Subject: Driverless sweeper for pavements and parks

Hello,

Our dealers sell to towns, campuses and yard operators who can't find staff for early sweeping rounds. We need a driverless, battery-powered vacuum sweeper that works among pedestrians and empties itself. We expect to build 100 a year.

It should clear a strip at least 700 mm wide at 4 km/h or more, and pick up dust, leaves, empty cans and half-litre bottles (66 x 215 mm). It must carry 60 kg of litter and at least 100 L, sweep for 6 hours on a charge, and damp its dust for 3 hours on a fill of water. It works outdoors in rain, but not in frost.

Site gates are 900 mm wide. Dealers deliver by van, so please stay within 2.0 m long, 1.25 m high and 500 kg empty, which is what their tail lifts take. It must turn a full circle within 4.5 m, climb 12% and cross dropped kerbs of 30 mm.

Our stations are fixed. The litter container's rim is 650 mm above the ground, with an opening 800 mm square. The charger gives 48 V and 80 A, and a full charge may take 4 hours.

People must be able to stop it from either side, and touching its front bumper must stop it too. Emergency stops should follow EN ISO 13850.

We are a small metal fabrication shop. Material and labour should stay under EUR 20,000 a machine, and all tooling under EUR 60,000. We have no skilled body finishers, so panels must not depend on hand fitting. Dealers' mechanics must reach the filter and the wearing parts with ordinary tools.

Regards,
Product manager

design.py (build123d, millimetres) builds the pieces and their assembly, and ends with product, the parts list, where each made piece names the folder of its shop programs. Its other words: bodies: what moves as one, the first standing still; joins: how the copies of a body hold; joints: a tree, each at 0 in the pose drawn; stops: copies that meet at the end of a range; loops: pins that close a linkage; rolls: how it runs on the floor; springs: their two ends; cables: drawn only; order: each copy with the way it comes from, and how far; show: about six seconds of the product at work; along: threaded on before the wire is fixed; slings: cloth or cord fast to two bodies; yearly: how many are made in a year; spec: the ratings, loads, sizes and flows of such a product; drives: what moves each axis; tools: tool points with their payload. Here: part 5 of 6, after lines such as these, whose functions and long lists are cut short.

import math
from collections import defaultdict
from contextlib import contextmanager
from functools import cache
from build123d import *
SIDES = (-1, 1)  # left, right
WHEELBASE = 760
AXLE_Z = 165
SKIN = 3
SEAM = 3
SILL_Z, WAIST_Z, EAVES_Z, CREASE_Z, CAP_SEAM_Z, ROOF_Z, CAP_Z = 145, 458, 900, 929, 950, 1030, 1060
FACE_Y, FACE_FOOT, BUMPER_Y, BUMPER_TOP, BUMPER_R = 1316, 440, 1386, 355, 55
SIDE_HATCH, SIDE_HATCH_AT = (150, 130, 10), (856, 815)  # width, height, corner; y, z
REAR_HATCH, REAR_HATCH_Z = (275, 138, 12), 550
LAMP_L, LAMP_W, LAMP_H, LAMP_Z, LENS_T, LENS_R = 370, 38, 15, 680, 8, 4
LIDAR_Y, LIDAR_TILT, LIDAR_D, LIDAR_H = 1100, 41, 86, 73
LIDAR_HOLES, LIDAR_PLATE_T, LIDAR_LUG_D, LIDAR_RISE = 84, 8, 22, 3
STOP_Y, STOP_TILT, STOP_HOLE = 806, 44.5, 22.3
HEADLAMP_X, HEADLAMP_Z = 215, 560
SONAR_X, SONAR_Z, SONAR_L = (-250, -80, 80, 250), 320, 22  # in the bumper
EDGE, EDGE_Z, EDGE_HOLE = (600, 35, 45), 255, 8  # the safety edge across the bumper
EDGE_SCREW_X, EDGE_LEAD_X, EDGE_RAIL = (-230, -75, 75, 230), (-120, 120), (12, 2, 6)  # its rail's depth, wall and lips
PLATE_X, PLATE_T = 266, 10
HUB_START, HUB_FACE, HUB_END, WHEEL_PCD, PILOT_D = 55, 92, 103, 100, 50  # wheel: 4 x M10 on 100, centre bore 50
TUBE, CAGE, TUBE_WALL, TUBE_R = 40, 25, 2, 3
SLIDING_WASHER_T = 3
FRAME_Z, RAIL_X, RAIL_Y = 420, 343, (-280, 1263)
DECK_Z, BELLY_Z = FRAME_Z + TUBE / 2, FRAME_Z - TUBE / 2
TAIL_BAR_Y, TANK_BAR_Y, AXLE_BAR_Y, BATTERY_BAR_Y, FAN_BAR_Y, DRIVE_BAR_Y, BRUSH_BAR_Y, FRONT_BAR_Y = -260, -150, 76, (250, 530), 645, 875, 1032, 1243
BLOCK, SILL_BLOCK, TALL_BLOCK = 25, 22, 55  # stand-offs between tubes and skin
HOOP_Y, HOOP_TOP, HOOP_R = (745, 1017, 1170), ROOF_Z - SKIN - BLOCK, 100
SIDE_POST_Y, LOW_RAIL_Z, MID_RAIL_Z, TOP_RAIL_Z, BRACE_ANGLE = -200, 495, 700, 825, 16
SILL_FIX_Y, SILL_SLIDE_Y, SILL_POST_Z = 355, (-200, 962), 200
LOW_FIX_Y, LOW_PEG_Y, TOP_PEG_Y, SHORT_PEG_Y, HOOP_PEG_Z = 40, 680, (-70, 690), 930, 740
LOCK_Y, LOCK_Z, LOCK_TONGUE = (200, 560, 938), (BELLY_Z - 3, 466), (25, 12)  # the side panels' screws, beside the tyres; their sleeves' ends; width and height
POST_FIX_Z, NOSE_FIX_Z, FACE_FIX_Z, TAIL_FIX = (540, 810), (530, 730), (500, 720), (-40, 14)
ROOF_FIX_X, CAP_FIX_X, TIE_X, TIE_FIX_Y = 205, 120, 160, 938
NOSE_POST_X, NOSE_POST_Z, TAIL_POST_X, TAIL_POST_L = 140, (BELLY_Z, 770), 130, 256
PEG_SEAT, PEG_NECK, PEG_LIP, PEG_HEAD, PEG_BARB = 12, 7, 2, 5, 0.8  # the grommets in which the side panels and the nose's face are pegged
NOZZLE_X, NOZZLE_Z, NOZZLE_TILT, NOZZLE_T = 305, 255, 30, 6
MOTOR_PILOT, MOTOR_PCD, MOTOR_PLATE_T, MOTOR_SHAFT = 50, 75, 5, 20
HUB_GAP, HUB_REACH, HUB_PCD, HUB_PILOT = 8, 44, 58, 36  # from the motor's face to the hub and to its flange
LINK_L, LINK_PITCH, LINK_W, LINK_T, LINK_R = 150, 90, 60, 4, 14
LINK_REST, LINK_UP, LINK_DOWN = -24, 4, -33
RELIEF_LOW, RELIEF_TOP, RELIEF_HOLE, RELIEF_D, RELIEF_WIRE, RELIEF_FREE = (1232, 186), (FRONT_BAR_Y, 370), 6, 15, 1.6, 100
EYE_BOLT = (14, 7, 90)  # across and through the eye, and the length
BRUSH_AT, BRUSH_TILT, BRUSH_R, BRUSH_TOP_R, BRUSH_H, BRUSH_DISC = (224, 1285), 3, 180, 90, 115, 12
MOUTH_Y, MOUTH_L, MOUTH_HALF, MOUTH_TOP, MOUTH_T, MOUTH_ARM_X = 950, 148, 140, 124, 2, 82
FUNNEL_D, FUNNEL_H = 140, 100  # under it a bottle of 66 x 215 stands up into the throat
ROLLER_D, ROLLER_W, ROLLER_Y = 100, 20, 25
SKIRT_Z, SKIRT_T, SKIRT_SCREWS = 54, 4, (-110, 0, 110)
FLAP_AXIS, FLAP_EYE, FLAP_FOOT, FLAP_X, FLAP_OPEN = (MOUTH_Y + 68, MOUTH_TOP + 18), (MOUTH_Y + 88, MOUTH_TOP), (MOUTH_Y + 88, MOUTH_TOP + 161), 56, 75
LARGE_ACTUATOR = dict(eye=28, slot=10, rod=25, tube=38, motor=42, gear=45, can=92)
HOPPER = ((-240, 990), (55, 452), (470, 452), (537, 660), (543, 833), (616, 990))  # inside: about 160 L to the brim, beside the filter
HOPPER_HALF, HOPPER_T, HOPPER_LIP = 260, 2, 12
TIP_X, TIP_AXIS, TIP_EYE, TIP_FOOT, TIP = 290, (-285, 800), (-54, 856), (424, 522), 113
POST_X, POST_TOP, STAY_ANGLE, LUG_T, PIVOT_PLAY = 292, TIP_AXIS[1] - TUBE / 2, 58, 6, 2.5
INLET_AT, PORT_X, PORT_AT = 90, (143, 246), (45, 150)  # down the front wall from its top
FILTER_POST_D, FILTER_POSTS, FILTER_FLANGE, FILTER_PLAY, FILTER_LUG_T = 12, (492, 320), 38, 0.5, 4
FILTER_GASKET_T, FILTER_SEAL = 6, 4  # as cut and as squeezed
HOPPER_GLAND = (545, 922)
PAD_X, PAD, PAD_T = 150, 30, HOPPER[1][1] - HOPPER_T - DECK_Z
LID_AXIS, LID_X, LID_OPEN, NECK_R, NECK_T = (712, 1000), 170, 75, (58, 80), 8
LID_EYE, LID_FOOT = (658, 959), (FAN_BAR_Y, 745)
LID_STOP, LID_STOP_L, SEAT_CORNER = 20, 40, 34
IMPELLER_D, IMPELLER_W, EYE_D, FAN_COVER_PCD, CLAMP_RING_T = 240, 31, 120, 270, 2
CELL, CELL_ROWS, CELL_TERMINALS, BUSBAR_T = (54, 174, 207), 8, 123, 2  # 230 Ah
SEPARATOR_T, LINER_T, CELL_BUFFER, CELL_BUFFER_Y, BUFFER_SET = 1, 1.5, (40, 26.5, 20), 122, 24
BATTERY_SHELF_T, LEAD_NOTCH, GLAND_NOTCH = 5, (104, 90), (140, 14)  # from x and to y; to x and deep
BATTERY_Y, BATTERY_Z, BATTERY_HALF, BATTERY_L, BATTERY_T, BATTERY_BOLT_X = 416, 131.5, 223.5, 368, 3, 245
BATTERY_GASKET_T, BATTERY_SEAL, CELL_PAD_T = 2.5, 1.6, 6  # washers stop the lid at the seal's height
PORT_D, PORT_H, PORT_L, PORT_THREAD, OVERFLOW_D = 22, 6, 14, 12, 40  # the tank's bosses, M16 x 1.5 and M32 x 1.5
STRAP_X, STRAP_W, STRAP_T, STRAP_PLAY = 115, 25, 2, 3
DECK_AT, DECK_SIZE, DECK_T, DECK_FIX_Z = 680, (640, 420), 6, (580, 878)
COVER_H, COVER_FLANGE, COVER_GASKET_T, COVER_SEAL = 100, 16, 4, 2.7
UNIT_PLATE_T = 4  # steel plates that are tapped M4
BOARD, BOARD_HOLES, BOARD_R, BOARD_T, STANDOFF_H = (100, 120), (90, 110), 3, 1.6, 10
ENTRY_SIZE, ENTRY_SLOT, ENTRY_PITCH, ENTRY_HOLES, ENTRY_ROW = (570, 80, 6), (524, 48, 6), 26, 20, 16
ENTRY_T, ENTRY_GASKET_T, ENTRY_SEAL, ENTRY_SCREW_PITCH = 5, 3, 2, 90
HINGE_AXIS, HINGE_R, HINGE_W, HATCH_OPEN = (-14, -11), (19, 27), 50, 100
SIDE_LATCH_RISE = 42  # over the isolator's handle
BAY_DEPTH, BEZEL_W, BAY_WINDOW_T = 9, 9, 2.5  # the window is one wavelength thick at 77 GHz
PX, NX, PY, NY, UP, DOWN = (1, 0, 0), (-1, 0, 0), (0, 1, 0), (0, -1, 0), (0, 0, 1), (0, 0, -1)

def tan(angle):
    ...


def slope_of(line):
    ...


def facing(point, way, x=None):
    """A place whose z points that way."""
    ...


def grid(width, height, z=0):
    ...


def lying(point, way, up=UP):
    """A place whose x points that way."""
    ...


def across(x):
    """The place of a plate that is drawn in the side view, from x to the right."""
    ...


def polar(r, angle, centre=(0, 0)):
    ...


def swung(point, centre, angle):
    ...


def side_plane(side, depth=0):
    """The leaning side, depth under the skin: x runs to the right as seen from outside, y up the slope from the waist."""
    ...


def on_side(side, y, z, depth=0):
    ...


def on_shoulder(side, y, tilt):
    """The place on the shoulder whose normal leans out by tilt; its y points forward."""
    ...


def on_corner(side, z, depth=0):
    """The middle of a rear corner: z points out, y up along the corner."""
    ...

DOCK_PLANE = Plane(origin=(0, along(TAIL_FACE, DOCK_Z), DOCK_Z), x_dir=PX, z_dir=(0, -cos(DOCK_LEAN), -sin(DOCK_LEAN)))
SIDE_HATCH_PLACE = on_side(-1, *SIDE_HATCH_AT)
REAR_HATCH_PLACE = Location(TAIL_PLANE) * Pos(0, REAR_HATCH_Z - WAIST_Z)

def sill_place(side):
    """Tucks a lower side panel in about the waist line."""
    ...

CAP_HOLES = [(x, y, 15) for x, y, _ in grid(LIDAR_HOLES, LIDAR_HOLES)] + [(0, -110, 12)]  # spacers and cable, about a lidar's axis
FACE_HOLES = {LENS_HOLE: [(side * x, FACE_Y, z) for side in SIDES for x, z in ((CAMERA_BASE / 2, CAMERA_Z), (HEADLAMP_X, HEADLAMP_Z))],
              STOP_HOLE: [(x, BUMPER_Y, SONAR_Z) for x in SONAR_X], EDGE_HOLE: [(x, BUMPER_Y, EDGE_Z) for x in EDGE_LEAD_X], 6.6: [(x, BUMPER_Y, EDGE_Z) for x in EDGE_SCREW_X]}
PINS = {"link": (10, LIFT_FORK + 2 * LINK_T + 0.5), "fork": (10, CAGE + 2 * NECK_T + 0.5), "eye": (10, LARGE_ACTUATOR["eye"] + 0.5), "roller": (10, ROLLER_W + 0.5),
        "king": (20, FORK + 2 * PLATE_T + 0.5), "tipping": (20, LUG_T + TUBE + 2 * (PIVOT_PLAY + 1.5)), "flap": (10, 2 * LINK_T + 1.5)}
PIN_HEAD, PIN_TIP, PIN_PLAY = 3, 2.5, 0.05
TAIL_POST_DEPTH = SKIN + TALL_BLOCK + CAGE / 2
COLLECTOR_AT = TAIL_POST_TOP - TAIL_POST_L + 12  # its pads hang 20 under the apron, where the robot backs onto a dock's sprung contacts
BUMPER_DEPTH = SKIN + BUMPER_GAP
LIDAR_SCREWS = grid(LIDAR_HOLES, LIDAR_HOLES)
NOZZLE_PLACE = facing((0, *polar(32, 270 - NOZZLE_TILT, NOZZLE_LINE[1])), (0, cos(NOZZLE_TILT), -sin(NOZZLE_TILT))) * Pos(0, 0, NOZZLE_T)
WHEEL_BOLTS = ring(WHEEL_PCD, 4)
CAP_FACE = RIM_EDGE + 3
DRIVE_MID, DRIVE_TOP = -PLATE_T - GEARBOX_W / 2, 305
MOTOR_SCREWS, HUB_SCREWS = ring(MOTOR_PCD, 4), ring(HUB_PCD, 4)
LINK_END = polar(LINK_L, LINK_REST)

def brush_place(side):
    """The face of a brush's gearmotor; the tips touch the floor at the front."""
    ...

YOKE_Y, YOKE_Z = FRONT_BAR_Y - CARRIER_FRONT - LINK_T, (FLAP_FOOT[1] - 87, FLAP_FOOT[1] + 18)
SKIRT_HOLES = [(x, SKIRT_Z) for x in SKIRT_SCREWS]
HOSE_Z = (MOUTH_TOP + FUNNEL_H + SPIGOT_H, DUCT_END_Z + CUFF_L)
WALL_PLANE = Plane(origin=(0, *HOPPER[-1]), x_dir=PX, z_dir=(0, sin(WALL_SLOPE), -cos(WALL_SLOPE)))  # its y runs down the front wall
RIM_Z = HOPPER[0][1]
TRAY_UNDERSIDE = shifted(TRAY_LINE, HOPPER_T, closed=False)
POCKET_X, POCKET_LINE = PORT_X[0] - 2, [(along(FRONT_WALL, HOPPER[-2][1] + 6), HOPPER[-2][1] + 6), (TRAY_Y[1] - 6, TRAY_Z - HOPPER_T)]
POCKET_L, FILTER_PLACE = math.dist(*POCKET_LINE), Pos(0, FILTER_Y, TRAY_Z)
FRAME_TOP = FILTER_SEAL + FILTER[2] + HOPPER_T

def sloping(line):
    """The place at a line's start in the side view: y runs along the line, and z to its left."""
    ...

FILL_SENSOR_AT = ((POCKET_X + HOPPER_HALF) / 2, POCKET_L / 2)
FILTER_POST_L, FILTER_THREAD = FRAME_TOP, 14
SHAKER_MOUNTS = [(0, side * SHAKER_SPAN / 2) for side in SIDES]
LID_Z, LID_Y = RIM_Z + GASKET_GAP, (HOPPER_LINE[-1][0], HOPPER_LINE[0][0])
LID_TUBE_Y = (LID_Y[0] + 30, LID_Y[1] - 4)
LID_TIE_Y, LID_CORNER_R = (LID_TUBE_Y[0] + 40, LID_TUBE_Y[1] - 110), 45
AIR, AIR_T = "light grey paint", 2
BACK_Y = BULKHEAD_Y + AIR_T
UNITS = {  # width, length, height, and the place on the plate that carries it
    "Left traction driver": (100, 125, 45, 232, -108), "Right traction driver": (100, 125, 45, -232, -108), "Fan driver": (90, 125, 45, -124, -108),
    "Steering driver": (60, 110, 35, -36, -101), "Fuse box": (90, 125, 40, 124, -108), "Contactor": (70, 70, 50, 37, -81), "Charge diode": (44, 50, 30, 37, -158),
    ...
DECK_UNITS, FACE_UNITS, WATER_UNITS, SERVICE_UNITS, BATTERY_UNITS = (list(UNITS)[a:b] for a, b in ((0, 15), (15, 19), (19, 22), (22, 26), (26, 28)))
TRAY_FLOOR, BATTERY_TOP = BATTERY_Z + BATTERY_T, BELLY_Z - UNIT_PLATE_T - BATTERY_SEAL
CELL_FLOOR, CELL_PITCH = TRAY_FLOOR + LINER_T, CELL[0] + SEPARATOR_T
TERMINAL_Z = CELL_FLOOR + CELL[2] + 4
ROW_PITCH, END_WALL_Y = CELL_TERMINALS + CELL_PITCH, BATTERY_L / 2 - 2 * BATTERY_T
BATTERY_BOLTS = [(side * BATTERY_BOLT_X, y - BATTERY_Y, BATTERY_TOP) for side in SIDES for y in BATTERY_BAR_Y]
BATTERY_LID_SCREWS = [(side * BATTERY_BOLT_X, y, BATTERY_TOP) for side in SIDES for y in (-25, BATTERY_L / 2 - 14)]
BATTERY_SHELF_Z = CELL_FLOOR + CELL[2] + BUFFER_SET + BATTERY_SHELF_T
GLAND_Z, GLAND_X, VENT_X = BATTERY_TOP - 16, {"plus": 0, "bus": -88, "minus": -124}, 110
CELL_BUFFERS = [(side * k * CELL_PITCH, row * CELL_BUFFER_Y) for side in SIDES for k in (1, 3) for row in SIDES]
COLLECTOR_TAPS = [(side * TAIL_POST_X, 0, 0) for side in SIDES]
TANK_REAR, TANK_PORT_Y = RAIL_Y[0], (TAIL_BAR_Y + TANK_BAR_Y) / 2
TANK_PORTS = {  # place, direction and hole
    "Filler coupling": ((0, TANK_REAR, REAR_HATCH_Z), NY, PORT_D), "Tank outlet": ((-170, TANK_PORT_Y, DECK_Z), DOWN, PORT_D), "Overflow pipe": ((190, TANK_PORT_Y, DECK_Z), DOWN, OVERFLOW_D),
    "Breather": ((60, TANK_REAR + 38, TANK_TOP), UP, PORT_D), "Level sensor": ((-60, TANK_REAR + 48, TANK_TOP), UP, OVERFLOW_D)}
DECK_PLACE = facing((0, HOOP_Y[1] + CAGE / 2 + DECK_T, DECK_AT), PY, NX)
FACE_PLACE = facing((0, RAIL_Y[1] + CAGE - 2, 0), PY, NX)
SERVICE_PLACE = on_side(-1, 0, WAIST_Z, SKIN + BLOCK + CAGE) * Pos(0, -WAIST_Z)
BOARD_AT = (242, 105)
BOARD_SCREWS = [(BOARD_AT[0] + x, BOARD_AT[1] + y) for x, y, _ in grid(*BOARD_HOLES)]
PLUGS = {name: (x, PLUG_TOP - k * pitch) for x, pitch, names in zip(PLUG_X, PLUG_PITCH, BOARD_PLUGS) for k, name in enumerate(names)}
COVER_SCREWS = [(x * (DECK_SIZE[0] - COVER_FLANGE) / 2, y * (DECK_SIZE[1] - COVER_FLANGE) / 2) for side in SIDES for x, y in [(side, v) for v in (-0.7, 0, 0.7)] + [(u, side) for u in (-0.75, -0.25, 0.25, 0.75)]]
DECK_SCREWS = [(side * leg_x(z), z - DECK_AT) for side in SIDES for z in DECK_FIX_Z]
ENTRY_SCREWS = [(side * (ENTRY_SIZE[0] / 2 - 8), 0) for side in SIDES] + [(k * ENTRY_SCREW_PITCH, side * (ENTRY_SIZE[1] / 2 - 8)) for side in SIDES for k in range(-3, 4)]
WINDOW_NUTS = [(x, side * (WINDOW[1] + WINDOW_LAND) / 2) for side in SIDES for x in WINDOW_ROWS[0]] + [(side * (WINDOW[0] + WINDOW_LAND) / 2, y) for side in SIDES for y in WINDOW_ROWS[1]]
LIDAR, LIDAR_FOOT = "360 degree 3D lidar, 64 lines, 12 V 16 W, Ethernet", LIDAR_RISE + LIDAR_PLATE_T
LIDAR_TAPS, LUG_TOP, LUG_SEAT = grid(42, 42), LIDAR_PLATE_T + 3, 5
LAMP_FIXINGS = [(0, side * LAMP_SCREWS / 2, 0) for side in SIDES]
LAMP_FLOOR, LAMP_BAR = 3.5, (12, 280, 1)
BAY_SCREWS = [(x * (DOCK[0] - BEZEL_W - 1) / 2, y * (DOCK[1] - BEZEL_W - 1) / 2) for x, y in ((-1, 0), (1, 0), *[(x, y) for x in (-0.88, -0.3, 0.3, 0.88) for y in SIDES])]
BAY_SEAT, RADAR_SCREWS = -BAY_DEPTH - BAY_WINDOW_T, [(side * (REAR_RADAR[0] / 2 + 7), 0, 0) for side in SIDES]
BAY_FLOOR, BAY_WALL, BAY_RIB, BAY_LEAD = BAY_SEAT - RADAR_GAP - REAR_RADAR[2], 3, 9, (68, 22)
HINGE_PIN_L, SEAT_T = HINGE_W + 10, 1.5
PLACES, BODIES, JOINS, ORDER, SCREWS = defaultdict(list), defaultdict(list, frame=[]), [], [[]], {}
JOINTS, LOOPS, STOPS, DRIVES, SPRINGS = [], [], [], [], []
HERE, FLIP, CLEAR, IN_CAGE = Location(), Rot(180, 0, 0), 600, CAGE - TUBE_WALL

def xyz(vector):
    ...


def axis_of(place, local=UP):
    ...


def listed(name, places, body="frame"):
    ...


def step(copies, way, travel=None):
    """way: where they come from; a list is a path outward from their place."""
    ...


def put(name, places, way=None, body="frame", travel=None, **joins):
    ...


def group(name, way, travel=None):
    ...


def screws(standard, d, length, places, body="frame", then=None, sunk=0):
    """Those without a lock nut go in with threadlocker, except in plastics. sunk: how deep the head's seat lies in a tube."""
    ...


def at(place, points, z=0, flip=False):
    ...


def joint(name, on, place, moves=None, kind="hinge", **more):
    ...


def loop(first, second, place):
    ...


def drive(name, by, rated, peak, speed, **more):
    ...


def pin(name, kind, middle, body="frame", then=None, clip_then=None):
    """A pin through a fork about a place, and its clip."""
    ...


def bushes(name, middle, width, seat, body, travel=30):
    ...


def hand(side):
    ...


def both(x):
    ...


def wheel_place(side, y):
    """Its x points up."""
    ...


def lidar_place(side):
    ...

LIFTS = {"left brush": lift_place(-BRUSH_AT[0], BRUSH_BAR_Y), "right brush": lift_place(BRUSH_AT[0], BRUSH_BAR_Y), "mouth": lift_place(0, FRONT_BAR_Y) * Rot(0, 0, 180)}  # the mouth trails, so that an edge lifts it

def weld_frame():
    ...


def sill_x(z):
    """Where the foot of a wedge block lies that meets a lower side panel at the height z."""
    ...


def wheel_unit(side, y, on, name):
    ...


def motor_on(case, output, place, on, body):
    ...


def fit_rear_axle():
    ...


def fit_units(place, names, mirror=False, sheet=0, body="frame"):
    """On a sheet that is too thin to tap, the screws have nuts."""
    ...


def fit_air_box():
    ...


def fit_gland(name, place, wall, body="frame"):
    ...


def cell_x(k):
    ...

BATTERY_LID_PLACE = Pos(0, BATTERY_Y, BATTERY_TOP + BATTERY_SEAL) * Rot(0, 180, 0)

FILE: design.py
def fit_battery():
    def buffers(place):
        return [spot * Rot(90, 0, 0) * Pos(0, 0, -CELL_BUFFER[2] / 2) for spot in at(place, CELL_BUFFERS)]

    case = Pos(0, BATTERY_Y, 0)
    inner, outer = (ROW_PITCH - CELL_TERMINALS) / 2, (ROW_PITCH + CELL_TERMINALS) / 2
    with group("battery", DOWN):
        tray = put("Battery tray", case)
        ends = [case * facing((0, side * END_WALL_Y, 0), (0, side, 0), (-side, 0, 0)) for side in SIDES]
        walls = [put(name, end, weld=tray) for name, end in zip(("Battery rear wall", "Battery front wall"), ends)]
        mat = put("Cell mat", case * Pos(0, 0, TRAY_FLOOR), glue=tray)
        for side, end, wall in zip(SIDES, ends, walls):
            put("Row liner", end * Pos(0, CELL_FLOOR, -LINER_T), UP, glue=wall)
            put("Cell pad", case * across(side * (BATTERY_HALF - CELL_PAD_T / 2) - CELL_PAD_T / 2), UP, glue=tray)
        for row in SIDES:
            with group(f"{'rear' if row < 0 else 'front'} cells", UP):
                for k in range(CELL_ROWS):
                    place = case * Pos(cell_x(k), row * ROW_PITCH / 2, CELL_FLOOR)
                    put("Cell", place, NX, rests=mat)
                    if k < CELL_ROWS - 1:
                        put("Cell separator", place * across(-CELL[0] / 2 - SEPARATOR_T), NX, rests=mat)
        put("Row liner", case * facing((0, (ROW_PITCH - CELL[1]) / 2, CELL_FLOOR), NY), UP, rests=mat)
        fit_gland("Battery vent", ends[0] * Pos(VENT_X, GLAND_Z, BATTERY_T), BATTERY_T)
        for core, x in GLAND_X.items():
            fit_gland("Signal gland" if core == "bus" else "Power gland", ends[1] * Pos(-x, GLAND_Z, BATTERY_T), BATTERY_T)
        top = case * Pos(0, 0, TERMINAL_Z)
        put("Busbar", [top * Pos(cell_x(k + 0.5), row * (inner if k % 2 else outer)) for row in SIDES for k in range(CELL_ROWS - 1)] + [top * Pos(cell_x(CELL_ROWS - 1), 0) * Rot(0, 0, 90)])
        put("Cable lug", [top * Pos(cell_x(0), row * inner) * Rot(0, 0, row * 135) for row in SIDES])
        screws("ISO4762", 6, 10, at(top, [(cell_x(k), row * y) for k in range(CELL_ROWS) for row in SIDES for y in (inner, outer)], BUSBAR_T))
        with group("battery shelf", UP):
            shelf = put("Battery shelf", case * Pos(0, 0, BATTERY_SHELF_Z - BATTERY_SHELF_T))
            put("Cell buffer", buffers(case * Pos(0, 0, BATTERY_SHELF_Z - BATTERY_SHELF_T) * FLIP), DOWN, glue=shelf)
            fit_units(case * Pos(0, 0, BATTERY_SHELF_Z), BATTERY_UNITS, sheet=BATTERY_SHELF_T)
        with group("battery lid", UP):  # once the leads are connected
            lid = put("Battery lid", BATTERY_LID_PLACE * Pos(0, 0, -UNIT_PLATE_T))
            put("Battery gasket", BATTERY_LID_PLACE, glue=lid)
            put("Stop washer", at(BATTERY_LID_PLACE, BATTERY_BOLTS + BATTERY_LID_SCREWS), glue=lid)
            put("Cell buffer", buffers(BATTERY_LID_PLACE), DOWN, glue=lid)
        screws("ISO4762", 8, 20, at(case, BATTERY_LID_SCREWS, BELLY_Z))
        put("Lock nut", at(case, BATTERY_LID_SCREWS, BATTERY_TOP - BATTERY_T, True), travel=14)
    screws("ISO4017", 8, 65, [case * Pos(x, y, DECK_Z + AIR_T * (y > 0)) for x, y, _ in BATTERY_BOLTS], then=(0, -85, 0))
    put("Lock nut", at(case, BATTERY_BOLTS, BATTERY_TOP - BATTERY_T, True), travel=18)
    bar = Location(DOCK_PLANE) * Pos(0, COLLECTOR_AT, -TAIL_POST_DEPTH - CAGE / 2)
    step(listed("Collector", bar) + listed("Collector pad", at(bar, [(-50, 0), (50, 0)])), -DOCK_PLANE.y_dir)
    screws("ISO4762", 6, 12, at(bar, COLLECTOR_TAPS, TUBE_WALL), sunk=IN_CAGE)


def fit_tank():
    with group("tank", [(0, 0, 26), (0, 60, 0), (0, 0, 700)]):
        tank = put("Tank", HERE)
        for name, (point, way, d) in TANK_PORTS.items():
            place = facing(point, way) * Pos(0, 0, PORT_H)
            put("Tank boss" if d == PORT_D else "Overflow boss", place, weld=tank)
            step(listed(name, place) + (listed("Level float", place) if name == "Level sensor" else []), way)
    sides = both(STRAP_X)
    put("Tank strap", [Pos(x, 0, 0) for x in sides], UP)
    screws("ISO7380", 6, 50, [facing((x, TANK_REAR - STRAP_T, FRAME_Z), NY) for x in sides])
    put("Small lock nut", [facing((x, TANK_REAR + TUBE, FRAME_Z), PY) for x in sides], [(0, 54, 0), (0, 0, -CLEAR)])
    screws("ISO7380", 6, 50, [Pos(x, AXLE_BAR_Y, DECK_Z + STRAP_T) for x in sides])
    put("Small lock nut", [facing((x, AXLE_BAR_Y, BELLY_Z), DOWN) for x in sides], travel=10)
    for x in both(NOZZLE_X):
        put("Spray nozzle", Pos(x, 0, 0) * NOZZLE_PLACE)
        put("Jam nut", Pos(x, 0, 0) * NOZZLE_PLACE * Pos(0, 0, -NOZZLE_T) * FLIP, travel=24)


def actuator(name, case, ram, foot, eye, x, way, motor_side, stroke, on, pushes, rating, swing=0, **more):
    """An actuator between two pins that are given in the side view; motor_side 1 has its motor to the left of the rod.
    swing: it is swung in by so much about its rod's eye."""
    length = math.dist(foot, eye)
    place = across(x) * Pos(*foot) * Rot(0, 0, slope_of((foot, eye))) * (HERE if motor_side > 0 else FLIP)
    unit = listed(case, place, name + " case") + listed(ram, place * Pos(length, 0), name + " rod")
    step(unit, way)
    if swing:
        ORDER[-1][-1]["turn"] = {"at": [x, *eye], "axis": list(PX), "angle": swing}
    joint(name + " case", on, across(x) * Pos(*foot))
    joint(name, name + " case", facing(place.position, axis_of(place, PX)), name + " rod", "slide", range=[round(end - length, 2) for end in stroke], **more)
    loop(name + " rod", pushes, across(x) * Pos(*eye))
    drive(name, unit, *rating)
    return unit


def fit_lift(name, tool):
    place = LIFTS[name]
    (x, y, z), ahead = place.position, round(axis_of(place, PY).Y)
    pivots = [(y, z), (y, z + LINK_PITCH)]
    ends = [(a + ahead * LINK_END[0], b + LINK_END[1]) for a, b in pivots]
    carrier, links = name + " carrier", (name + " lower link", name + " upper link")

    def link(k):
        with group(links[k], DOWN):
            bar = put("Link", place * Pos(0, 0, k * LINK_PITCH) * Rot(LINK_REST, 0, 0) * Rot(0, 180 - 180 * k, 0), body=links[k])
            for point in (pivots[k], ends[k]):
                bushes("Long bush" if point in (pivots[1], ends[0]) else "Small bush", across(x) * Pos(*point), LINK_W, bar, links[k])
        joint(links[k], "frame", across(x) * Pos(*pivots[k]))

    def pins(points, body):
        for point in points:
            pin("Link pin", "link", facing((x, *point), NX if x > 0 else PX), body, (0, -45 if body == "frame" else -30, 0), (0, -15, 0))

    link(1)
    stroke = [math.dist((0, LINK_PITCH), polar(LINK_L, angle)) for angle in (LINK_UP, LINK_DOWN)]
    # the tool is drawn at the end of the rod's slot, where the loop is closed; the road moves it along the slot
    actuator(name + " lift", "Lift actuator", "Lift rod", pivots[1], ends[0], x, DOWN, ahead, stroke, "frame", carrier, (1500, 1500, 6))
    pins(pivots[1:], "frame")
    link(0)
    pins(pivots[:1], "frame")
    with group(carrier, DOWN):
        tool(put("Carrier", place * Pos(0, *LINK_END) * Rot(0, 0, 180), body=carrier), carrier)
    pins(ends, carrier)
    joint(carrier, links[0], across(x) * Pos(*ends[0]))
    loop(links[1], carrier, across(x) * Pos(*ends[1]))

def brush_tool(side):
    def fit(fork, carrier):
        place, name = brush_place(side), f"{hand(side)} brush"
        put("Brush plate", place * Pos(0, 0, -MOTOR_PLATE_T), PY, carrier, weld=fork)
        put("Spring lug", across(side * BRUSH_AT[0] - LINK_T / 2) * Pos(*RELIEF_LOW), PY, carrier, weld=fork)
        motor = motor_on("Brush gearmotor", "Brush output", place * Rot(0, 0, 90 - 90 * side), carrier, name)
        put("Brush", place * Pos(0, 0, -HUB_REACH), -axis_of(place), name)
        put("Clamp ring", place * Pos(0, 0, -HUB_REACH - BRUSH_DISC - CLAMP_RING_T), -axis_of(place), name)
        screws("ISO4762", 6, 25, at(place, HUB_SCREWS, -HUB_REACH - BRUSH_DISC - CLAMP_RING_T, True), name)
        joint(name, carrier, place)
        drive(name, motor, 6, 12, 720)

    return fit


def fit_brush(side):
    x, name = side * BRUSH_AT[0], f"{hand(side)} brush"
    low, top = (x, *RELIEF_LOW), (x, *RELIEF_TOP)
    with group(name + " eye bolt", DOWN, EYE_BOLT[2]):
        put("Eye bolt", Pos(top))
        put("Small lock nut", facing((x, FRONT_BAR_Y, BELLY_Z), DOWN), UP, travel=EYE_BOLT[2])
    put("Small lock nut", Pos(x, FRONT_BAR_Y, DECK_Z), travel=25)
    fit_lift(name, brush_tool(side))
    spring = put("Relief spring", facing(low, Vector(top) - Vector(low), (side, 0, 0)), (side, 0, 0), travel=30)
    SPRINGS.append({"copy": spring[0], "from": [name + " carrier", list(low)], "to": ["frame", list(top)]})


FLAP_STROKE = [math.dist(FLAP_FOOT, swung(FLAP_EYE, FLAP_AXIS, angle)) for angle in (FLAP_OPEN, 0)]


def mouth_tool(fork, carrier):
    def in_line(point, xs):
        return [across(x - LINK_T / 2) * Pos(*point) for x in xs]

    def skirt_on(name, face, body):
        put(name, face * Pos(0, 0, MOUTH_T), body=body)
        put("Skirt strip", face * Pos(0, 0, MOUTH_T + SKIRT_T), body=body)
        screws("ISO7380", 6, 16, at(face, SKIRT_HOLES, 2 * MOUTH_T + SKIRT_T), body)
        put("Small lock nut", at(face, SKIRT_HOLES, flip=True), body=body, travel=10)

    mouth, hinge = Pos(0, MOUTH_Y, 0), across(0) * Pos(*FLAP_AXIS)
    faces = [mouth * facing((0, side * MOUTH_L / 2, 0), (0, side, 0), (-side, 0, 0)) for side in SIDES]
    cheeks = [FLAP_X + side * (LARGE_ACTUATOR["eye"] - LINK_T) / 2 for side in SIDES]
    yoke = put("Mouth yoke", facing((0, YOKE_Y + LINK_T, 0), NY), NY, carrier, weld=fork)
    put("Yoke lug", in_line(FLAP_FOOT, cheeks), NY, carrier, weld=yoke)
    arms = put("Mouth arm", in_line((0, 0), both(MOUTH_ARM_X)), NY, carrier, weld=yoke)
    hood = put("Mouth hood", mouth, DOWN, carrier, weld=arms)
    put("Mouth wall", faces[0], NY, carrier, weld=hood)
    funnel = put("Mouth funnel", mouth * Pos(0, 0, MOUTH_TOP), UP, carrier, weld=hood)
    put("Mouth spigot", mouth * Pos(0, 0, MOUTH_TOP + FUNNEL_H), UP, carrier, weld=funnel)
    axles = [mouth * facing((side * (MOUTH_HALF + MOUTH_T + PIN_HEAD), ROLLER_Y, ROLLER_D / 2), (-side, 0, 0)) for side in SIDES]
    for place in axles:
        put("Roller pin", place, -axis_of(place), carrier, weld=hood)
    skirt_on("Rear skirt", faces[0], carrier)
    with group("flap", [(0, 19, -3), (0, 0, -CLEAR)]):
        leaf = put("Mouth wall", faces[1], body="flap")
        put("Flap lug", in_line(FLAP_AXIS, cheeks + both(MOUTH_ARM_X - LINK_T - 0.5)), PY, "flap", weld=leaf)
        skirt_on("Front flap", faces[1], "flap")
    for side in SIDES:
        pin("Flap pin", "flap", facing((side * (MOUTH_ARM_X - LINK_T / 2 - 0.5), *FLAP_AXIS), (side, 0, 0), UP), carrier)
    joint("flap", carrier, hinge)
    actuator("flap opening", "Flap actuator", "Flap rod", FLAP_FOOT, FLAP_EYE, FLAP_X, [(0, 0, 20), (0, -50, 300)], -1, FLAP_STROKE, carrier, "flap", (250, 250, 12), 14)
    pin("Eye pin", "eye", facing((FLAP_X, *FLAP_FOOT), NX, DOWN), carrier)
    pin("Eye pin", "eye", facing((FLAP_X, *FLAP_EYE), NX, UP), "flap")
    for side, place in zip(SIDES, axles):
        put("Mouth roller", place * Pos(0, 0, -0.25) * FLIP, body=f"{hand(side)} roller")
        put("Retaining clip", place * Pos(0, 0, -PINS["roller"][1] - 1.03), axis_of(place, NX), carrier, 14)
        joint(f"{hand(side)} roller", carrier, place)


def fit_hose():
    with group("hose", DOWN):  # hose and cuff push on by hand, and their clamps hold them; the cuff is vulcanised to the hose
        hose = put("Suction hose", Pos(0, MOUTH_Y, HOSE_Z[0]), press=["Suction duct-1"])
        cuff = put("Hose cuff", Pos(0, MOUTH_Y, HOSE_Z[0]), DOWN, "mouth carrier", glue=hose, press=["Mouth spigot-1"])
        put("Hose clamp", Pos(0, MOUTH_Y, HOSE_Z[0] - 22) * Rot(0, 0, -90), DOWN, "mouth carrier", clamp=cuff)
        put("Hose clamp", Pos(0, MOUTH_Y, HOSE_Z[1] - 22) * Rot(0, 0, 180), UP, clamp=hose)


def fit_face():
    fit_units(FACE_PLACE, [name for name in FACE_UNITS if name != "Loudspeaker"])
    fit_units(FACE_PLACE * Pos(0, 0, -UNIT_PLATE_T) * Rot(0, 180, 0), ["Loudspeaker"])


def fit_electronics():
    window, back = DECK_PLACE * Pos(0, 0, COVER_SEAL + COVER_H), DECK_PLACE * Pos(0, 0, -DECK_T) * FLIP
    with group("electronics", [(0, 13, 0), (-800, 0, 0)]):
        deck = put("Electronics deck", DECK_PLACE * Pos(0, 0, -DECK_T))
        put("Entry gasket", back, glue=deck)
        put("Cable entry", back * Pos(0, 0, ENTRY_SEAL))
        screws("ISO4762", 4, 12, at(back, ENTRY_SCREWS, ENTRY_SEAL + ENTRY_T))
        fit_gland("Deck vent", DECK_PLACE * Pos(*BOARD_AT, -DECK_T) * FLIP, DECK_T)  # under the board; the closed box breathes through it
        fit_units(DECK_PLACE, DECK_UNITS)
        put("Board standoff", at(DECK_PLACE, BOARD_SCREWS), travel=8)
        put("Controller board", DECK_PLACE * Pos(*BOARD_AT, STANDOFF_H))
        screws("ISO4762", 3, 6, at(DECK_PLACE, BOARD_SCREWS, STANDOFF_H + BOARD_T))
        put("Cover gasket", DECK_PLACE, glue=deck)
        with group("cover", PY):
            cover = put("Electronics cover", DECK_PLACE * Pos(0, 0, COVER_SEAL))
            put("Rivet nut", at(window, WINDOW_NUTS), travel=12, crimp=cover)
            put("Window gasket", window, glue=cover)
        screws("ISO4762", 4, 12, at(DECK_PLACE, COVER_SCREWS, COVER_SEAL + SKIN))
    screws("ISO4762", 6, 40, at(DECK_PLACE, DECK_SCREWS, -DECK_T - CAGE, True), then=(60, 0, 0))
    put("Small lock nut", at(DECK_PLACE, DECK_SCREWS), travel=12)
    fit_units(SERVICE_PLACE, SERVICE_UNITS, True)
    put("Window lid", window * Pos(0, 0, COVER_SEAL), [(0, 6, 0), (-800, 0, 0)])  # once the cables are in
    screws("ISO4762", 4, 10, at(window, WINDOW_NUTS, COVER_SEAL + SKIN))
    put("Antenna", Pos(0, HOOP_Y[2], HOOP_TOP))
    put("Mobile antenna", Pos(0, HOOP_Y[1], HOOP_TOP))
    screws("ISO4762", 6, 16, [facing((0, y, HOOP_TOP - TUBE_WALL), DOWN) for y in HOOP_Y[1:]], sunk=IN_CAGE)


@contextmanager
def panel(name, place, way, *fixings, pegs=()):
    """A panel with its glued blocks and pegs. A fixing is a block's name, its places, the size of the tube that it is screwed to,
    and the screw's way on; a peg is a place and the tube that has its grommet."""
    grommets = [put("Peg grommet", spot, snap=[bar]) for spot, bar in pegs]
    with group(name.lower(), way):
        skin = put(name, place)
        for kind, places, *_ in fixings:
            for spot in places:
                put(kind, spot, -axis_of(spot), travel=20, glue=skin)
        for (spot, _), grommet in zip(pegs, grommets):
            put("Panel peg", spot, -axis_of(spot), travel=20, glue=skin, snap=grommet)
        yield skin
    for _, places, size, then in fixings:
        grip, length = (TUBE, 55) if size == TUBE else (TUBE_WALL, 16)
        screws("ISO4762", 6, length, [spot * Pos(0, 0, -grip) * FLIP for spot in places], then=then, sunk=size - grip)


@contextmanager
def pegged(name, side, spots, locks):
    """A side panel: pegs hang it, and screws from under the side rail keep passers-by from pulling it off."""
    tubes = [f"{tube_name}-{number}" for _, _, tube_name, number in spots]
    with panel(name, Location(side_plane(side)), side_plane(side).z_dir, pegs=list(zip(on_cage(side, spots), tubes))) as skin:
        put("Lock tongue", [lying((side * RAIL_X, y, LOCK_Z[1]), (side, 0, 0)) for y in locks], (-side, 0, 0), travel=20, glue=skin)
        yield skin
    screws("ISO4762", 6, 80, [facing((side * RAIL_X, y, LOCK_Z[0]), DOWN) for y in locks])


def fit_hatch(name, place, hinge, span, skin, latch_at=0):
    body = name.lower()
    seat = put("Hinge seat", hinge, -axis_of(hinge), travel=30, glue=skin)
    catch = hinge * Pos(span + 2 * SEAM, latch_at) * Rot(0, 0, 180)
    latch = put("Hatch latch", catch, -axis_of(hinge), travel=30, glue=skin)
    arm = put("Hinge arm", hinge, -axis_of(hinge), body, 40)
    axle = hinge * facing((HINGE_AXIS[0], 0, HINGE_AXIS[1]), NY)
    put("Hinge pin", axle * Pos(0, 0, -HINGE_PIN_L / 2), -axis_of(axle), travel=HINGE_PIN_L, press=seat)
    with group(body + " leaf", axis_of(place)):
        leaf = put(name, place, body=body, glue=arm)
        strike = put("Hatch strike", catch * Pos(14, 0, -SKIN), -axis_of(hinge), body, glue=leaf)
    joint(body, "frame", axle, range=[0, HATCH_OPEN], holds_by=latch + strike)
    STOPS.extend([{"joint": body, "at": 0, "between": latch + strike}, {"joint": body, "at": HATCH_OPEN, "between": arm + skin}])


def on_cage(side, spots):
    return [on_side(side, y, z, SKIN + BLOCK) for y, z, *_ in spots]


def on_top(spots):
    return [Pos(side * x, y, HOOP_TOP) for side in SIDES for x, y in spots]


def fit_sonars(places, wall, body="frame", way=None):
    put("Ultrasonic sensor", places, way, body, SONAR_L + 2)
    put("Headlamp nut", [place * Pos(0, 0, -wall) * FLIP for place in places], body=body, travel=SONAR_L)


def fit_lower_skin():
    bay = Location(DOCK_PLANE)
    with panel("Lower rear panel", HERE, NY, ("Tall block", at(bay, [(side * TAIL_POST_X, v) for side in SIDES for v in TAIL_FIX], -SKIN - TALL_BLOCK), CAGE, (0, 50, 0))) as skin:
        put("Sensor bay", bay, PY, glue=skin)
        put("Rear radar", bay * Pos(0, 0, BAY_FLOOR))
        screws("TAPPING", 2.9, 9.5, at(bay, RADAR_SCREWS, BAY_FLOOR + 2))
        put("Bay window", bay * Pos(0, 0, BAY_SEAT))
        put("Bay bezel", bay * Pos(0, 0, -BAY_DEPTH))
        screws("TAPPING", 2.9, 13, at(bay, BAY_SCREWS, 2 - BAY_DEPTH))
    wedges = [on_side(side, HOOP_Y[1], z, SKIN + BLOCK) * Rot(0, 0, 90 - 90 * side) for side in SIDES for z in NOSE_FIX_Z]
    fronts = [facing((side * NOSE_POST_X, RAIL_Y[1] + CAGE, z), PY) for side in SIDES for z in FACE_FIX_Z]
    posts = [f"Nose post-{number}" for number in (1, 2) for _ in FACE_FIX_Z]
    bumper = facing((0, BUMPER_Y, EDGE_Z), PY)
    for side in SIDES:
        put("Corner switch", Pos(0, 0, EDGE_Z) * Rot(0, 90 - 90 * side, 0), (side, 1, 0), glue=["Bumper beam-1"])
    with panel("Nose shell", HERE, PY, ("Wedge block", wedges, CAGE, (0, -110, 0)), pegs=list(zip(fronts, posts))) as skin:
        put("Bumper pad", bumper * Pos(0, 0, -BUMPER_DEPTH), NY, travel=20, glue=skin)
        fit_sonars([facing(p, PY) for p in FACE_HOLES[STOP_HOLE]], SKIN)
        put("Headlamp", [facing((x, FACE_Y, HEADLAMP_Z), PY) for x in both(HEADLAMP_X)])
        put("Headlamp nut", [facing((x, FACE_Y - SKIN, HEADLAMP_Z), NY) for x in both(HEADLAMP_X)], travel=30)
    rail = put("Edge rail", bumper)
    screws("ISO7380", 6, 20, at(bumper, [(x, 0) for x in EDGE_SCREW_X], EDGE_RAIL[1]))
    put("Safety edge", bumper, snap=rail)
    for side in SIDES:
        high, low, ends = ([facing((side * sill_x(z), y, z), (side, 0, 0), DOWN) for y in ys] for ys, z in (([SILL_FIX_Y], FRAME_Z), ([SILL_FIX_Y], SILL_POST_Z), (SILL_SLIDE_Y, FRAME_Z)))
        with panel(f"Lower side {hand(side)}", sill_place(side), (side, 0, 0), ("Wedge block", high, TUBE, (-15, 0, 0)), ("Wedge block", low, CAGE, None)) as skin:
            put("Wedge block", ends, (-side, 0, 0), travel=20, glue=skin)
        put("Sliding washer", [spot * Pos(0, 0, -TUBE) * FLIP for spot in ends], travel=10)
        screws("ISO4762", 6, 60, [spot * Pos(0, 0, -TUBE - SLIDING_WASHER_T) * FLIP for spot in ends], then=(-15, 0, 0))


def fit_rear_shell():
    rear = [(SIDE_POST_Y, z) for z in POST_FIX_Z] + [(LOW_FIX_Y, LOW_RAIL_Z)]
    with panel("Upper rear shell", HERE, NY, ("Panel block", on_cage(-1, rear) + on_cage(1, rear), CAGE, (-30, 0, 0))) as skin:
        for side in SIDES:
            lamp = on_corner(side, LAMP_Z)
            housing = put("Lamp housing", lamp)
            screws("TAPPING", 2.9, 9.5, at(lamp, LAMP_FIXINGS, -SKIN - 0.1, True))
            put("Lamp bar", lamp * Pos(0, 0, LAMP_FLOOR), glue=housing)
            put("Lamp lens", lamp * Pos(0, 0, LAMP_H - LENS_T), glue=housing)
        fit_hatch("Rear hatch", REAR_HATCH_PLACE, REAR_HATCH_PLACE * Pos(0, REAR_HATCH[1] / 2 + SEAM) * Rot(0, 0, -90), REAR_HATCH[1], skin)


def fit_side_panels():
    for k, side in enumerate(SIDES, 1):
        forward = [(LOW_PEG_Y, LOW_RAIL_Z, "Low rail", k), (SHORT_PEG_Y, MID_RAIL_Z, "Short rail", 2 * k), (HOOP_Y[0], HOOP_PEG_Z, "Rear hoop", 1)]
        with pegged(f"Middle panel {hand(side)}", side, [(y, TOP_RAIL_Z, "Top rail", k) for y in TOP_PEG_Y], LOCK_Y[:2]):
            pass
        with pegged(f"Forward panel {hand(side)}", side, forward, LOCK_Y[2:]) as skin:
            if side < 0:
                fit_hatch("Side hatch", SIDE_HATCH_PLACE, SIDE_HATCH_PLACE * Pos(SIDE_HATCH[0] / 2 + SEAM, 0) * Rot(0, 0, 180), SIDE_HATCH[0], skin, -SIDE_LATCH_RISE)


LID_STROKE = [math.dist(LID_FOOT, swung(LID_EYE, LID_AXIS, -angle)) for angle in (0, LID_OPEN)]
TIP_STROKE = [math.dist(TIP_FOOT, swung(TIP_EYE, TIP_AXIS, angle)) for angle in (0, TIP)]
LID_TRAVEL, TIP_TRAVEL, FLAP_TRAVEL = (round(b - a, 2) for a, b in (LID_STROKE, TIP_STROKE, FLAP_STROKE[::-1]))


def fit_filter():
    body, posts, top = "hopper", grid(*FILTER_POSTS), FILTER_PLACE * Pos(0, 0, FRAME_TOP)
    floor = top * Pos(0, 0, PEG_LIP + HOPPER_T)
    put("Filter gasket", FILTER_PLACE, body=body, glue=["Filter tray-1"])
    put("Filter cartridge", FILTER_PLACE * Pos(0, 0, FILTER_SEAL), body=body)
    with group("filter frame", UP):
        frame = put("Filter frame", top * Pos(0, 0, -HOPPER_T), body=body)
        put("Filter lug", [top * lying(p, (p[0], 0, 0)) for p in posts], body=body, weld=frame)
        put("Shaker grommet", at(top, SHAKER_MOUNTS), body=body, snap=frame)
        with group("shaker", UP):
            bar = put("Shaker bar", floor, body=body)
            fit_units(floor, ["Filter shaker"], sheet=HOPPER_T, body=body)
            put("Shaker pad", floor * Pos(0, 0, -HOPPER_T) * FLIP, body=body, glue=bar)
        screws("ISO7380", 6, 16, at(top, SHAKER_MOUNTS, -HOPPER_T - PEG_LIP, True), body)
        put("Small lock nut", at(floor, SHAKER_MOUNTS), body=body, travel=10)
    put("Filter knob", at(top, posts, FILTER_LUG_T), body=body, travel=20)


def fit_hopper():
    for name, y in (("Strap member-1", AXLE_BAR_Y), ("Battery member-2", BATTERY_BAR_Y[0])):
        put("Hopper pad", [Pos(side * PAD_X, y, DECK_Z) for side in SIDES], glue=[name])
    for side in SIDES:
        name = f"{hand(side)} tipping"
        actuator(name, "Tipping actuator", "Tipping rod", TIP_FOOT, TIP_EYE, side * TIP_X, [(0, -30, 26), (-side * 60, 0, 0), (0, 0, CLEAR)], -1, TIP_STROKE, "frame", "hopper", (3500, 3500, 14), after={"lid opening": LID_TRAVEL})
        pin("Eye pin", "eye", facing((side * TIP_X, *TIP_FOOT), (side, 0, 0), NY), name + " case", clip_then=(-40, 0, 0))
    wall_x, pocket = HOPPER_HALF + HOPPER_T, sloping(POCKET_LINE)
    with group("hopper", [(0, -6, 3), (0, 0, 700)]):
        tub = put("Hopper tub", HERE, body="hopper")
        put("Inlet collar", Location(WALL_PLANE) * Pos(0, INLET_AT), body="hopper", weld=tub)
        with group("filter tray", UP):
            tray = put("Filter tray", HERE, body="hopper")
            put("Baffle", sloping(TRAY_UNDERSIDE[1:3]), body="hopper", weld=tray)
            put("Filter post", at(FILTER_PLACE, grid(*FILTER_POSTS), FILTER_POST_L), body="hopper", weld=tray)
            cheek = put("Pocket cheek", across(POCKET_X - HOPPER_T), DOWN, "hopper", weld=tray + tub)
            floor = put("Pocket floor", pocket, PX, "hopper", weld=cheek + tub)
        for side, name in zip(SIDES, ("Hopper side", "Hopper gland side")):
            out = (side, 0, 0)
            wall = put(name, across(side * (wall_x - HOPPER_T / 2) - HOPPER_T / 2), out, "hopper", weld=tub + tray + floor * (side > 0))
            rim = put("Hopper rim", lying((side * (wall_x + CAGE / 2), HOPPER[0][0], RIM_Z - CAGE / 2), PY), out, "hopper", weld=wall)
            put("Tipping arm", across(side * (wall_x + LUG_T / 2) - LUG_T / 2) * Pos(*TIP_AXIS), out, "hopper", weld=wall + rim)
            put("Eye lug", across(side * TIP_X - LUG_T / 2) * Pos(*TIP_EYE), out, "hopper", weld=rim)
            put("Lid stop", [Pos(side * (HOPPER_HALF - LID_STOP / 2), y, LID_Z) for y in LID_TIE_Y], UP, "hopper", weld=wall)
            for end, (y, _) in zip(SIDES, (HOPPER[0], HOPPER[-1])):
                middle = lying((side * HOPPER_HALF, y, RIM_Z - HOPPER_T / 2), (-side, 0, 0), (0, 0, side * end))
                put("Seat corner", middle * Pos(0, 0, -HOPPER_T / 2), UP, "hopper", weld=wall + tub)
        fit_sonars([pocket * Pos(*FILL_SENSOR_AT, HOPPER_T)], HOPPER_T, "hopper", [axis_of(pocket) * (SONAR_L + 2), (0, -480, 0), (0, 0, CLEAR)])
        fit_gland("Signal gland", across(wall_x) * Pos(*HOPPER_GLAND), HOPPER_T, "hopper")
        put("Inlet gasket", Location(WALL_PLANE) * Pos(0, INLET_AT, HOPPER_T), body="hopper", glue=tub)
        put("Screen gasket", Location(WALL_PLANE) * Pos(0, 0, HOPPER_T), body="hopper", glue=tub)
    JOINS.append([tray[0], tub[0], "weld"])
    joint("hopper", "frame", across(0) * Pos(*TIP_AXIS))
    for side in SIDES:
        pin("Tipping pin", "tipping", facing((side * (wall_x + PINS["tipping"][1] / 2 - 0.25), *TIP_AXIS), (-side, 0, 0)), "hopper", (0, -12, 0))
        pin("Eye pin", "eye", facing((side * TIP_X, *TIP_EYE), (side, 0, 0)), f"{hand(side)} tipping rod", clip_then=(0, -30, 0))
    fit_filter()


def fit_lid():
    actuator("lid opening", "Lid actuator", "Lid rod", LID_FOOT, LID_EYE, -LID_X, [(0, 0, 30), (60, 10, 0), (0, 0, CLEAR)], -1, LID_STROKE, "frame", "lid", (2000, 2000, 10))
    pin("Fork pin", "fork", facing((-LID_X, *LID_FOOT), NX), then=(30, 0, 0), clip_then=(0, -15, 0))
    with group("lid", UP):
        deck = put("Lid plate", Pos(0, 0, LID_Z), body="lid")
        z = LID_Z + HOPPER_T + CAGE / 2
        beams = put("Lid beam", [lying((side * LID_X, LID_TUBE_Y[0], z), PY) for side in SIDES], UP, "lid", weld=deck)
        put("Lid tie", [Pos(CAGE / 2 - LID_X, y, z) for y in LID_TIE_Y], UP, "lid", weld=deck + beams)
        for side, beam in zip(SIDES, beams):
            put("Lid outrigger", [lying((side * (LID_X + CAGE / 2), y, z), (side, 0, 0)) for y in LID_TIE_Y], UP, "lid", weld=deck + [beam])
            for k in SIDES:
                put("Gooseneck", across(side * LID_X + k * (CAGE + NECK_T) / 2 - NECK_T / 2) * Pos(*LID_AXIS), (k, 0, 0), "lid", 30, weld=[beam])
        put("Lid gasket", Pos(0, 0, LID_Z) * FLIP, DOWN, "lid", glue=deck)
        roof = put("Main roof", HERE, UP, "lid", glue=beams)  # on an elastic bead that takes up the heat's expansion, drawn without thickness
        put("Main insert", Pos(0, 0, ROOF_Z), UP, "lid", glue=roof)
    joint("lid", "frame", facing((0, *LID_AXIS), NX))
    STOPS.append({"joint": "lid opening", "at": 0, "between": deck + ["Lid stop-1"]})
    pin("Fork pin", "fork", facing((-LID_X, *LID_EYE), NX, DOWN), "lid", (0, 30, 0), (0, 30, 0))
    for side in SIDES:
        pin("Fork pin", "fork", facing((side * LID_X, *LID_AXIS), (side, 0, 0), DOWN), "lid")


def fit_roof():
    with panel("Front cap", HERE, UP, *[("Tall block", on_top([(CAP_FIX_X, y)]), CAGE, (130, MOUTH_Y + 40 - y, 0)) for y in HOOP_Y[:0:-1]]):
        pass
    with panel("Short roof", HERE, UP, ("Panel block", on_top([(ROOF_FIX_X, HOOP_Y[0])]), CAGE, (0, 80, 0)), ("Tall block", on_top([(TIE_X, TIE_FIX_Y)]), CAGE, (80, 0, 0))) as skin:
        put("Front insert", Pos(0, 0, ROOF_Z), UP, glue=skin)
        for side in SIDES:
            place = on_shoulder(side, STOP_Y, STOP_TILT)
            put("Stop disc", place, glue=skin)
            put("Stop button", place)
            put("Stop contacts", place, -axis_of(place), travel=12)
    for side in SIDES:
        place = lidar_place(side)
        put("Lidar spacer", at(place, LIDAR_SCREWS))
        with group(f"{hand(side)} lidar", axis_of(place)):
            mount = put("Lidar plate", place * Pos(0, 0, LIDAR_RISE))
            step([listed(name, place * Pos(0, 0, LIDAR_FOOT))[0] for name in ("Lidar base", "Lidar window", "Lidar cap")], axis_of(place))
            screws("ISO4762", 4, 14, at(place, LIDAR_TAPS, LIDAR_RISE, True))
            put("Cable hood", place, NY, glue=mount)
        screws("ISO4762", 6, 45, at(place, LIDAR_SCREWS, LIDAR_RISE + LUG_SEAT), then=(100, 0, 100))


WHEELS = [(side, y, f"{hand(side)} {axle} wheel") for y, axle in ((WHEELBASE, "front"), (0, "rear")) for side in SIDES]


def fit_wheels():
    for side, y, name in WHEELS:
        place = wheel_place(side, y)
        wheel = listed("Rim", place, name) + listed("Tyre", place, name)
        step(wheel, axis_of(place))
        screws("ISO4017", 10, 16, at(place, WHEEL_BOLTS, HUB_FACE + 4), name)
        cap = put("Hub cap", place, body=name, snap=wheel[:1])
        put("Hub trim", place * Pos(0, 0, CAP_FACE - 1), body=name, glue=cap)


weld_frame()
fit_face()
for front_side, _, front_wheel in WHEELS[:2]:
    wheel_unit(front_side, WHEELBASE, "frame", front_wheel)
fit_rear_axle()
fit_air_box()
fit_battery()
fit_rear_shell()
fit_tank()
fit_hose()
fit_lift("mouth", mouth_tool)
for brush_side in SIDES:
    fit_brush(brush_side)
fit_electronics()
fit_lower_skin()
fit_hopper()
fit_lid()
fit_roof()
fit_side_panels()
fit_wheels()


# ---- Cables and hoses
# A way is a row of corners; None keeps a coordinate, and a body's name fixes what follows to it
# They are tied to the nearest tube every 150 mm; ties, plugs and the water hoses' clips are left out
CABLES, PORTS, _ = [], defaultdict(int), None
POWER, PLUS, SIGNAL, SUPPLY, WATER = "orange rubber", "red rubber", "grey rubber", "black rubber", "blue rubber"
BATTERY_CORE, CHARGE_CORE, DRIVE_CORE = 11, 8.5, 7  # single cores of 35, 16 and 10 mm2
DROP_Y, OVER_Z, UNDER_Z, ON_FRAME_Z, BOW = 1005, 908, BELLY_Z - 12, DECK_Z + 14, COVER_H - 10

def cable(d, finish, *way, side=1, bend=3.3):
    """Corners that are plain numbers are given for the right side; bend is their radius, in diameters."""
    body, corners = "frame", []
    for item in way:
        if isinstance(item, str):
            body = item
        elif isinstance(item, Vector):
            corners.append((body, item))
        else:
            corners.append((body, Vector(*[tuple(corners[-1][1])[k] if v is None else v * (side if k == 0 else 1) for k, v in enumerate(item)])))
    points = [corner[1] for corner in corners]
    legs = [(b - a).normalized() for a, b in zip(points, points[1:])]
    reach = [0] + [bend * d * tan(u.get_angle(v) / 2) for u, v in zip(legs, legs[1:])] + [0]
    through = []
    for k, leg in enumerate(legs):
        (first, a), (second, b) = corners[k : k + 2]
        if first == second:
            through += [[first, xyz(a + leg * reach[k]), xyz(leg)], [first, xyz(b - leg * reach[k + 1]), xyz(leg)]]
    CABLES.append({"d": d, "finish": finish, "through": through})


def spot(name, number, *local):
    return (PLACES[name][number - 1] * Pos(*local)).position


def port(unit):
    """The next plug on a unit of the deck, or the board's plug of that name, and the corner in front of it."""
    if unit.startswith("Board: "):
        x, y = PLUGS[unit.removeprefix("Board: ")]
        x, y, height = BOARD_AT[0] + x, BOARD_AT[1] + y, STANDOFF_H + BOARD_T
    else:
        width, length, height, x, y = UNITS[unit]
        width, length, columns = (length, width, 6) if unit.endswith("fuses") else (width, length, max(2, width // 20))
        row, column = divmod(PORTS[unit], columns)
        x, y = x + ((column + 0.5) / columns - 0.5) * width, y + math.copysign(length / 2 - 12 - 16 * row, y)
        PORTS[unit] += 1
    return [(DECK_PLACE * Pos(x, y, z)).position for z in (height, BOW)]


def link_up(d, finish, source, *loads):
    for load in loads:
        cable(d, finish, *port(source), *port(load)[::-1])


def lead(d, finish, unit, column, row, *way, side=1):
    """From a unit through a seal of the entry plate, counted from the middle, and on."""
    cable(d, finish, *port(unit), ((column + 0.5) * ENTRY_PITCH, _, DECK_AT + row * ENTRY_ROW), *way, side=side)


def behind(unit, *offset):
    """The last two corners of a cable that enters a unit of the service plate."""
    return [spot(unit, 1, *offset, z) for z in (-80, 0)]


def wire_battery():
    high, fuse, manager = BATTERY_SHELF_Z + 10, spot("Main fuse", 1, 0, 0, 0), spot("Battery manager", 1, 0, 0, 0)
    fuse_side, fuse_end = fuse.X + UNITS["Main fuse"][0] / 2, fuse.Y + UNITS["Main fuse"][1] / 2
    manager_end, manager_side = manager.X + UNITS["Battery manager"][1] / 2, manager.Y + UNITS["Battery manager"][0] / 2
    for number, finish, x, y in ((2, PLUS, fuse_side, fuse.Y - 10), (1, SUPPLY, manager_end, manager.Y - 16)):
        cable(BATTERY_CORE, finish, *[spot("Cable lug", number, reach, 0, 6.5) for reach in (34, 53)], (LEAD_NOTCH[0] + 10, y, high), (x, _, _))
    cable(BATTERY_CORE, PLUS, (GLAND_X["plus"], fuse_end, high), (_, 560, GLAND_Z + 1), (_, 575, GLAND_Z), (_, 690, _), (-80, 830, _), (_, _, 735), *behind("Isolator", 12, 0))
    lead(BATTERY_CORE, PLUS, "Fuse box", 1, 1, (_, 1005, _), (130, 975, 730), (150, 935, 750), *behind("Isolator", -12, 0), side=-1)
    lead(BATTERY_CORE, SUPPLY, "Fuse box", 4, 0, (_, 835, _), (-GLAND_X["minus"], _, GLAND_Z), (_, 560, _), (_, manager_side, high), side=-1)
    lead(6, SIGNAL, "Board: Battery", 2, -1, (_, 815, _), (-GLAND_X["bus"], _, GLAND_Z), (_, 560, _), (_, manager_side, high), side=-1)
    tap = ((LEAD_NOTCH[0] + 14, _, _), (_, _, TERMINAL_Z + BUSBAR_T))
    cable(4, SIGNAL, (manager_end, BATTERY_Y - CELL_PITCH / 2, high), *tap)
    cable(4, SIGNAL, (manager_end - 20, manager_side, high), (_, BATTERY_Y + CELL_PITCH / 2, _), *tap)
    for pole, finish in zip(SIDES, (SUPPLY, PLUS)):
        lead(CHARGE_CORE, finish, "Charge diode", 4 + (pole > 0), min(pole, 0), (_, 930, _), (180, 860, 750), *behind("Charging socket", 10 * pole, 6), side=-1)
        lead(CHARGE_CORE, finish, "Charge diode", 9, 0, (_, 950, _), (_, _, 480), (292, _, UNDER_Z), (_, -150, _), (50, _, _), *[spot("Collector", 1, pole * 50, 0, z) for z in (-75, -30)], side=pole)
    lead(5, SIGNAL, "Board: Charging socket", 2, 0, (_, 900, _), (180, 840, 730), *behind("Charging socket", 0, -12), side=-1)


def wire_deck():
    link_up(BATTERY_CORE, PLUS, "Fuse box", "Contactor", "Contactor")
    for finish in (PLUS, SUPPLY):
        link_up(CHARGE_CORE, finish, "Charge diode", "Fuse box")
        link_up(DRIVE_CORE, finish, "Fuse box", "Left traction driver", "Right traction driver", "Fan driver")
        link_up(DRIVE_CORE, finish, "Main converter", "Actuator driver", "Right branch fuses")
    link_up(10, POWER, "Fuse box", "Main converter", "Steering driver")
    link_up(7, POWER, "Fuse box", "Logic converter")
    link_up(6, SUPPLY, "Right branch fuses", "Left traction driver", "Right traction driver", "Steering driver")
    for finish in (PLUS, SUPPLY):
        link_up(5, finish, "Logic converter", "Left branch fuses")
    link_up(6, SUPPLY, "Left branch fuses", "Safety relay", "Board: 12 V", "Computer", "Router")
    link_up(5, SIGNAL, "Safety relay", "Contactor", "Left traction driver", "Right traction driver", "Board: Safety relay", "Computer")
    link_up(5, SIGNAL, "Computer", "Router", "Board: Computer")
    bus = ("Board: Drivers", "Left traction driver", "Steering driver", "Fan driver", "Right traction driver", "Actuator driver")
    for first, second in zip(bus, bus[1:]):
        link_up(5, SIGNAL, first, second)


def lift_plug(number, side):
    """The last two corners of a lift's cable, on that side of its actuator."""
    out = side * axis_of(PLACES["Lift actuator"][number - 1]).X
    return [spot("Lift actuator", number, 42, -6, z * out) for z in (45, 21)]


def wire_side(side, number):
    name, motor_x = hand(side), PLATE_X + DRIVE_MID
    driver, over = f"{name.capitalize()} traction driver", ((_, DROP_Y, _), (_, _, OVER_Z))
    for phase in (-1, 0, 1):
        lead(DRIVE_CORE, POWER, driver, 7, phase, (_, 915 - 10 * phase, _), (motor_x + 10 * phase, _, 500), (_, WHEELBASE + 38, _), (_, _, AXLE_Z + 280), side=side)
    lead(7, SIGNAL, driver, 6, 0, (_, 880, _), (motor_x, _, 520), (_, WHEELBASE, _), (_, _, AXLE_Z + DRIVE_TOP), side=side)
    lead(7, SUPPLY, "Actuator driver", 8, -1, (_, 985, _), (318, 900, 630), (_, 530, _), (_, _, 595), f"{name} tipping case", spot("Tipping actuator", number, -10, 42, 0), spot("Tipping actuator", number, 18, 42, 0), side=side)
    lead(5, SUPPLY, "Actuator driver", 5, -1, (_, DROP_Y - 10, _), (_, _, ON_FRAME_Z), (150, 1085, _), (_, _, 380), f"{name} brush lift case", *lift_plug(number + 1, -side), side=side)
    lead(7, SUPPLY, "Actuator driver", 3, -1, (_, DROP_Y - 10, _), (_, _, ON_FRAME_Z), (_, 1100, _), (_, _, 330), f"{name} brush carrier", spot("Brush gearmotor", number, -140, -75 * side, 38), spot("Brush gearmotor", number, -140, -35 * side, 38), side=side)
    lidar, stop, lamp = lidar_place(side), on_shoulder(side, STOP_Y, STOP_TILT), on_corner(side, LAMP_Z)
    lead(6, SIGNAL, "Router", 9, 1, (_, LIDAR_Y + CAP_HOLES[-1][1], _), *[(lidar * Pos(0, y, z)).position for y, z in ((CAP_HOLES[-1][1], -70), (CAP_HOLES[-1][1], 21), (-LIDAR_D / 2 + 1, 21))], side=side)
    lead(5, SUPPLY, f"Board: {name.capitalize()} headlamp", 8, 1, *over, (HEADLAMP_X, 1200, _), (_, _, HEADLAMP_Z), (_, FACE_Y - 28, _), side=side)
    lead(6, SIGNAL, "Safety relay", 6, 1, (_, 960, _), (_, 900, 800), *[(stop * Pos(0, 0, z)).position for z in (-90, -47)], side=side)
    lead(5, SUPPLY, f"Board: {name.capitalize()} lamp", 9, -1, (_, 985, _), (_, _, 540), (326, _, ON_FRAME_Z), (_, -272, _), *[(lamp * Pos(0, 0, z)).position for z in (-38, LAMP_FLOOR)], side=side)
    nozzle = Pos(side * NOZZLE_X, 0, 0) * NOZZLE_PLACE
    x = -UNITS["Valve"][3] + 8 * side
    cable(8, WATER, Vector(x, BACK_Y + 45, 595), (_, _, 535 + 10 * side), Vector(x + 58, BACK_Y + 45, 535 + 10 * side), (_, 700, _), (_, 800, ON_FRAME_Z), (_, 1200, _), (NOZZLE_X, _, _), *[(nozzle * Pos(0, 0, v)).position for v in (-72, -24)], side=side)
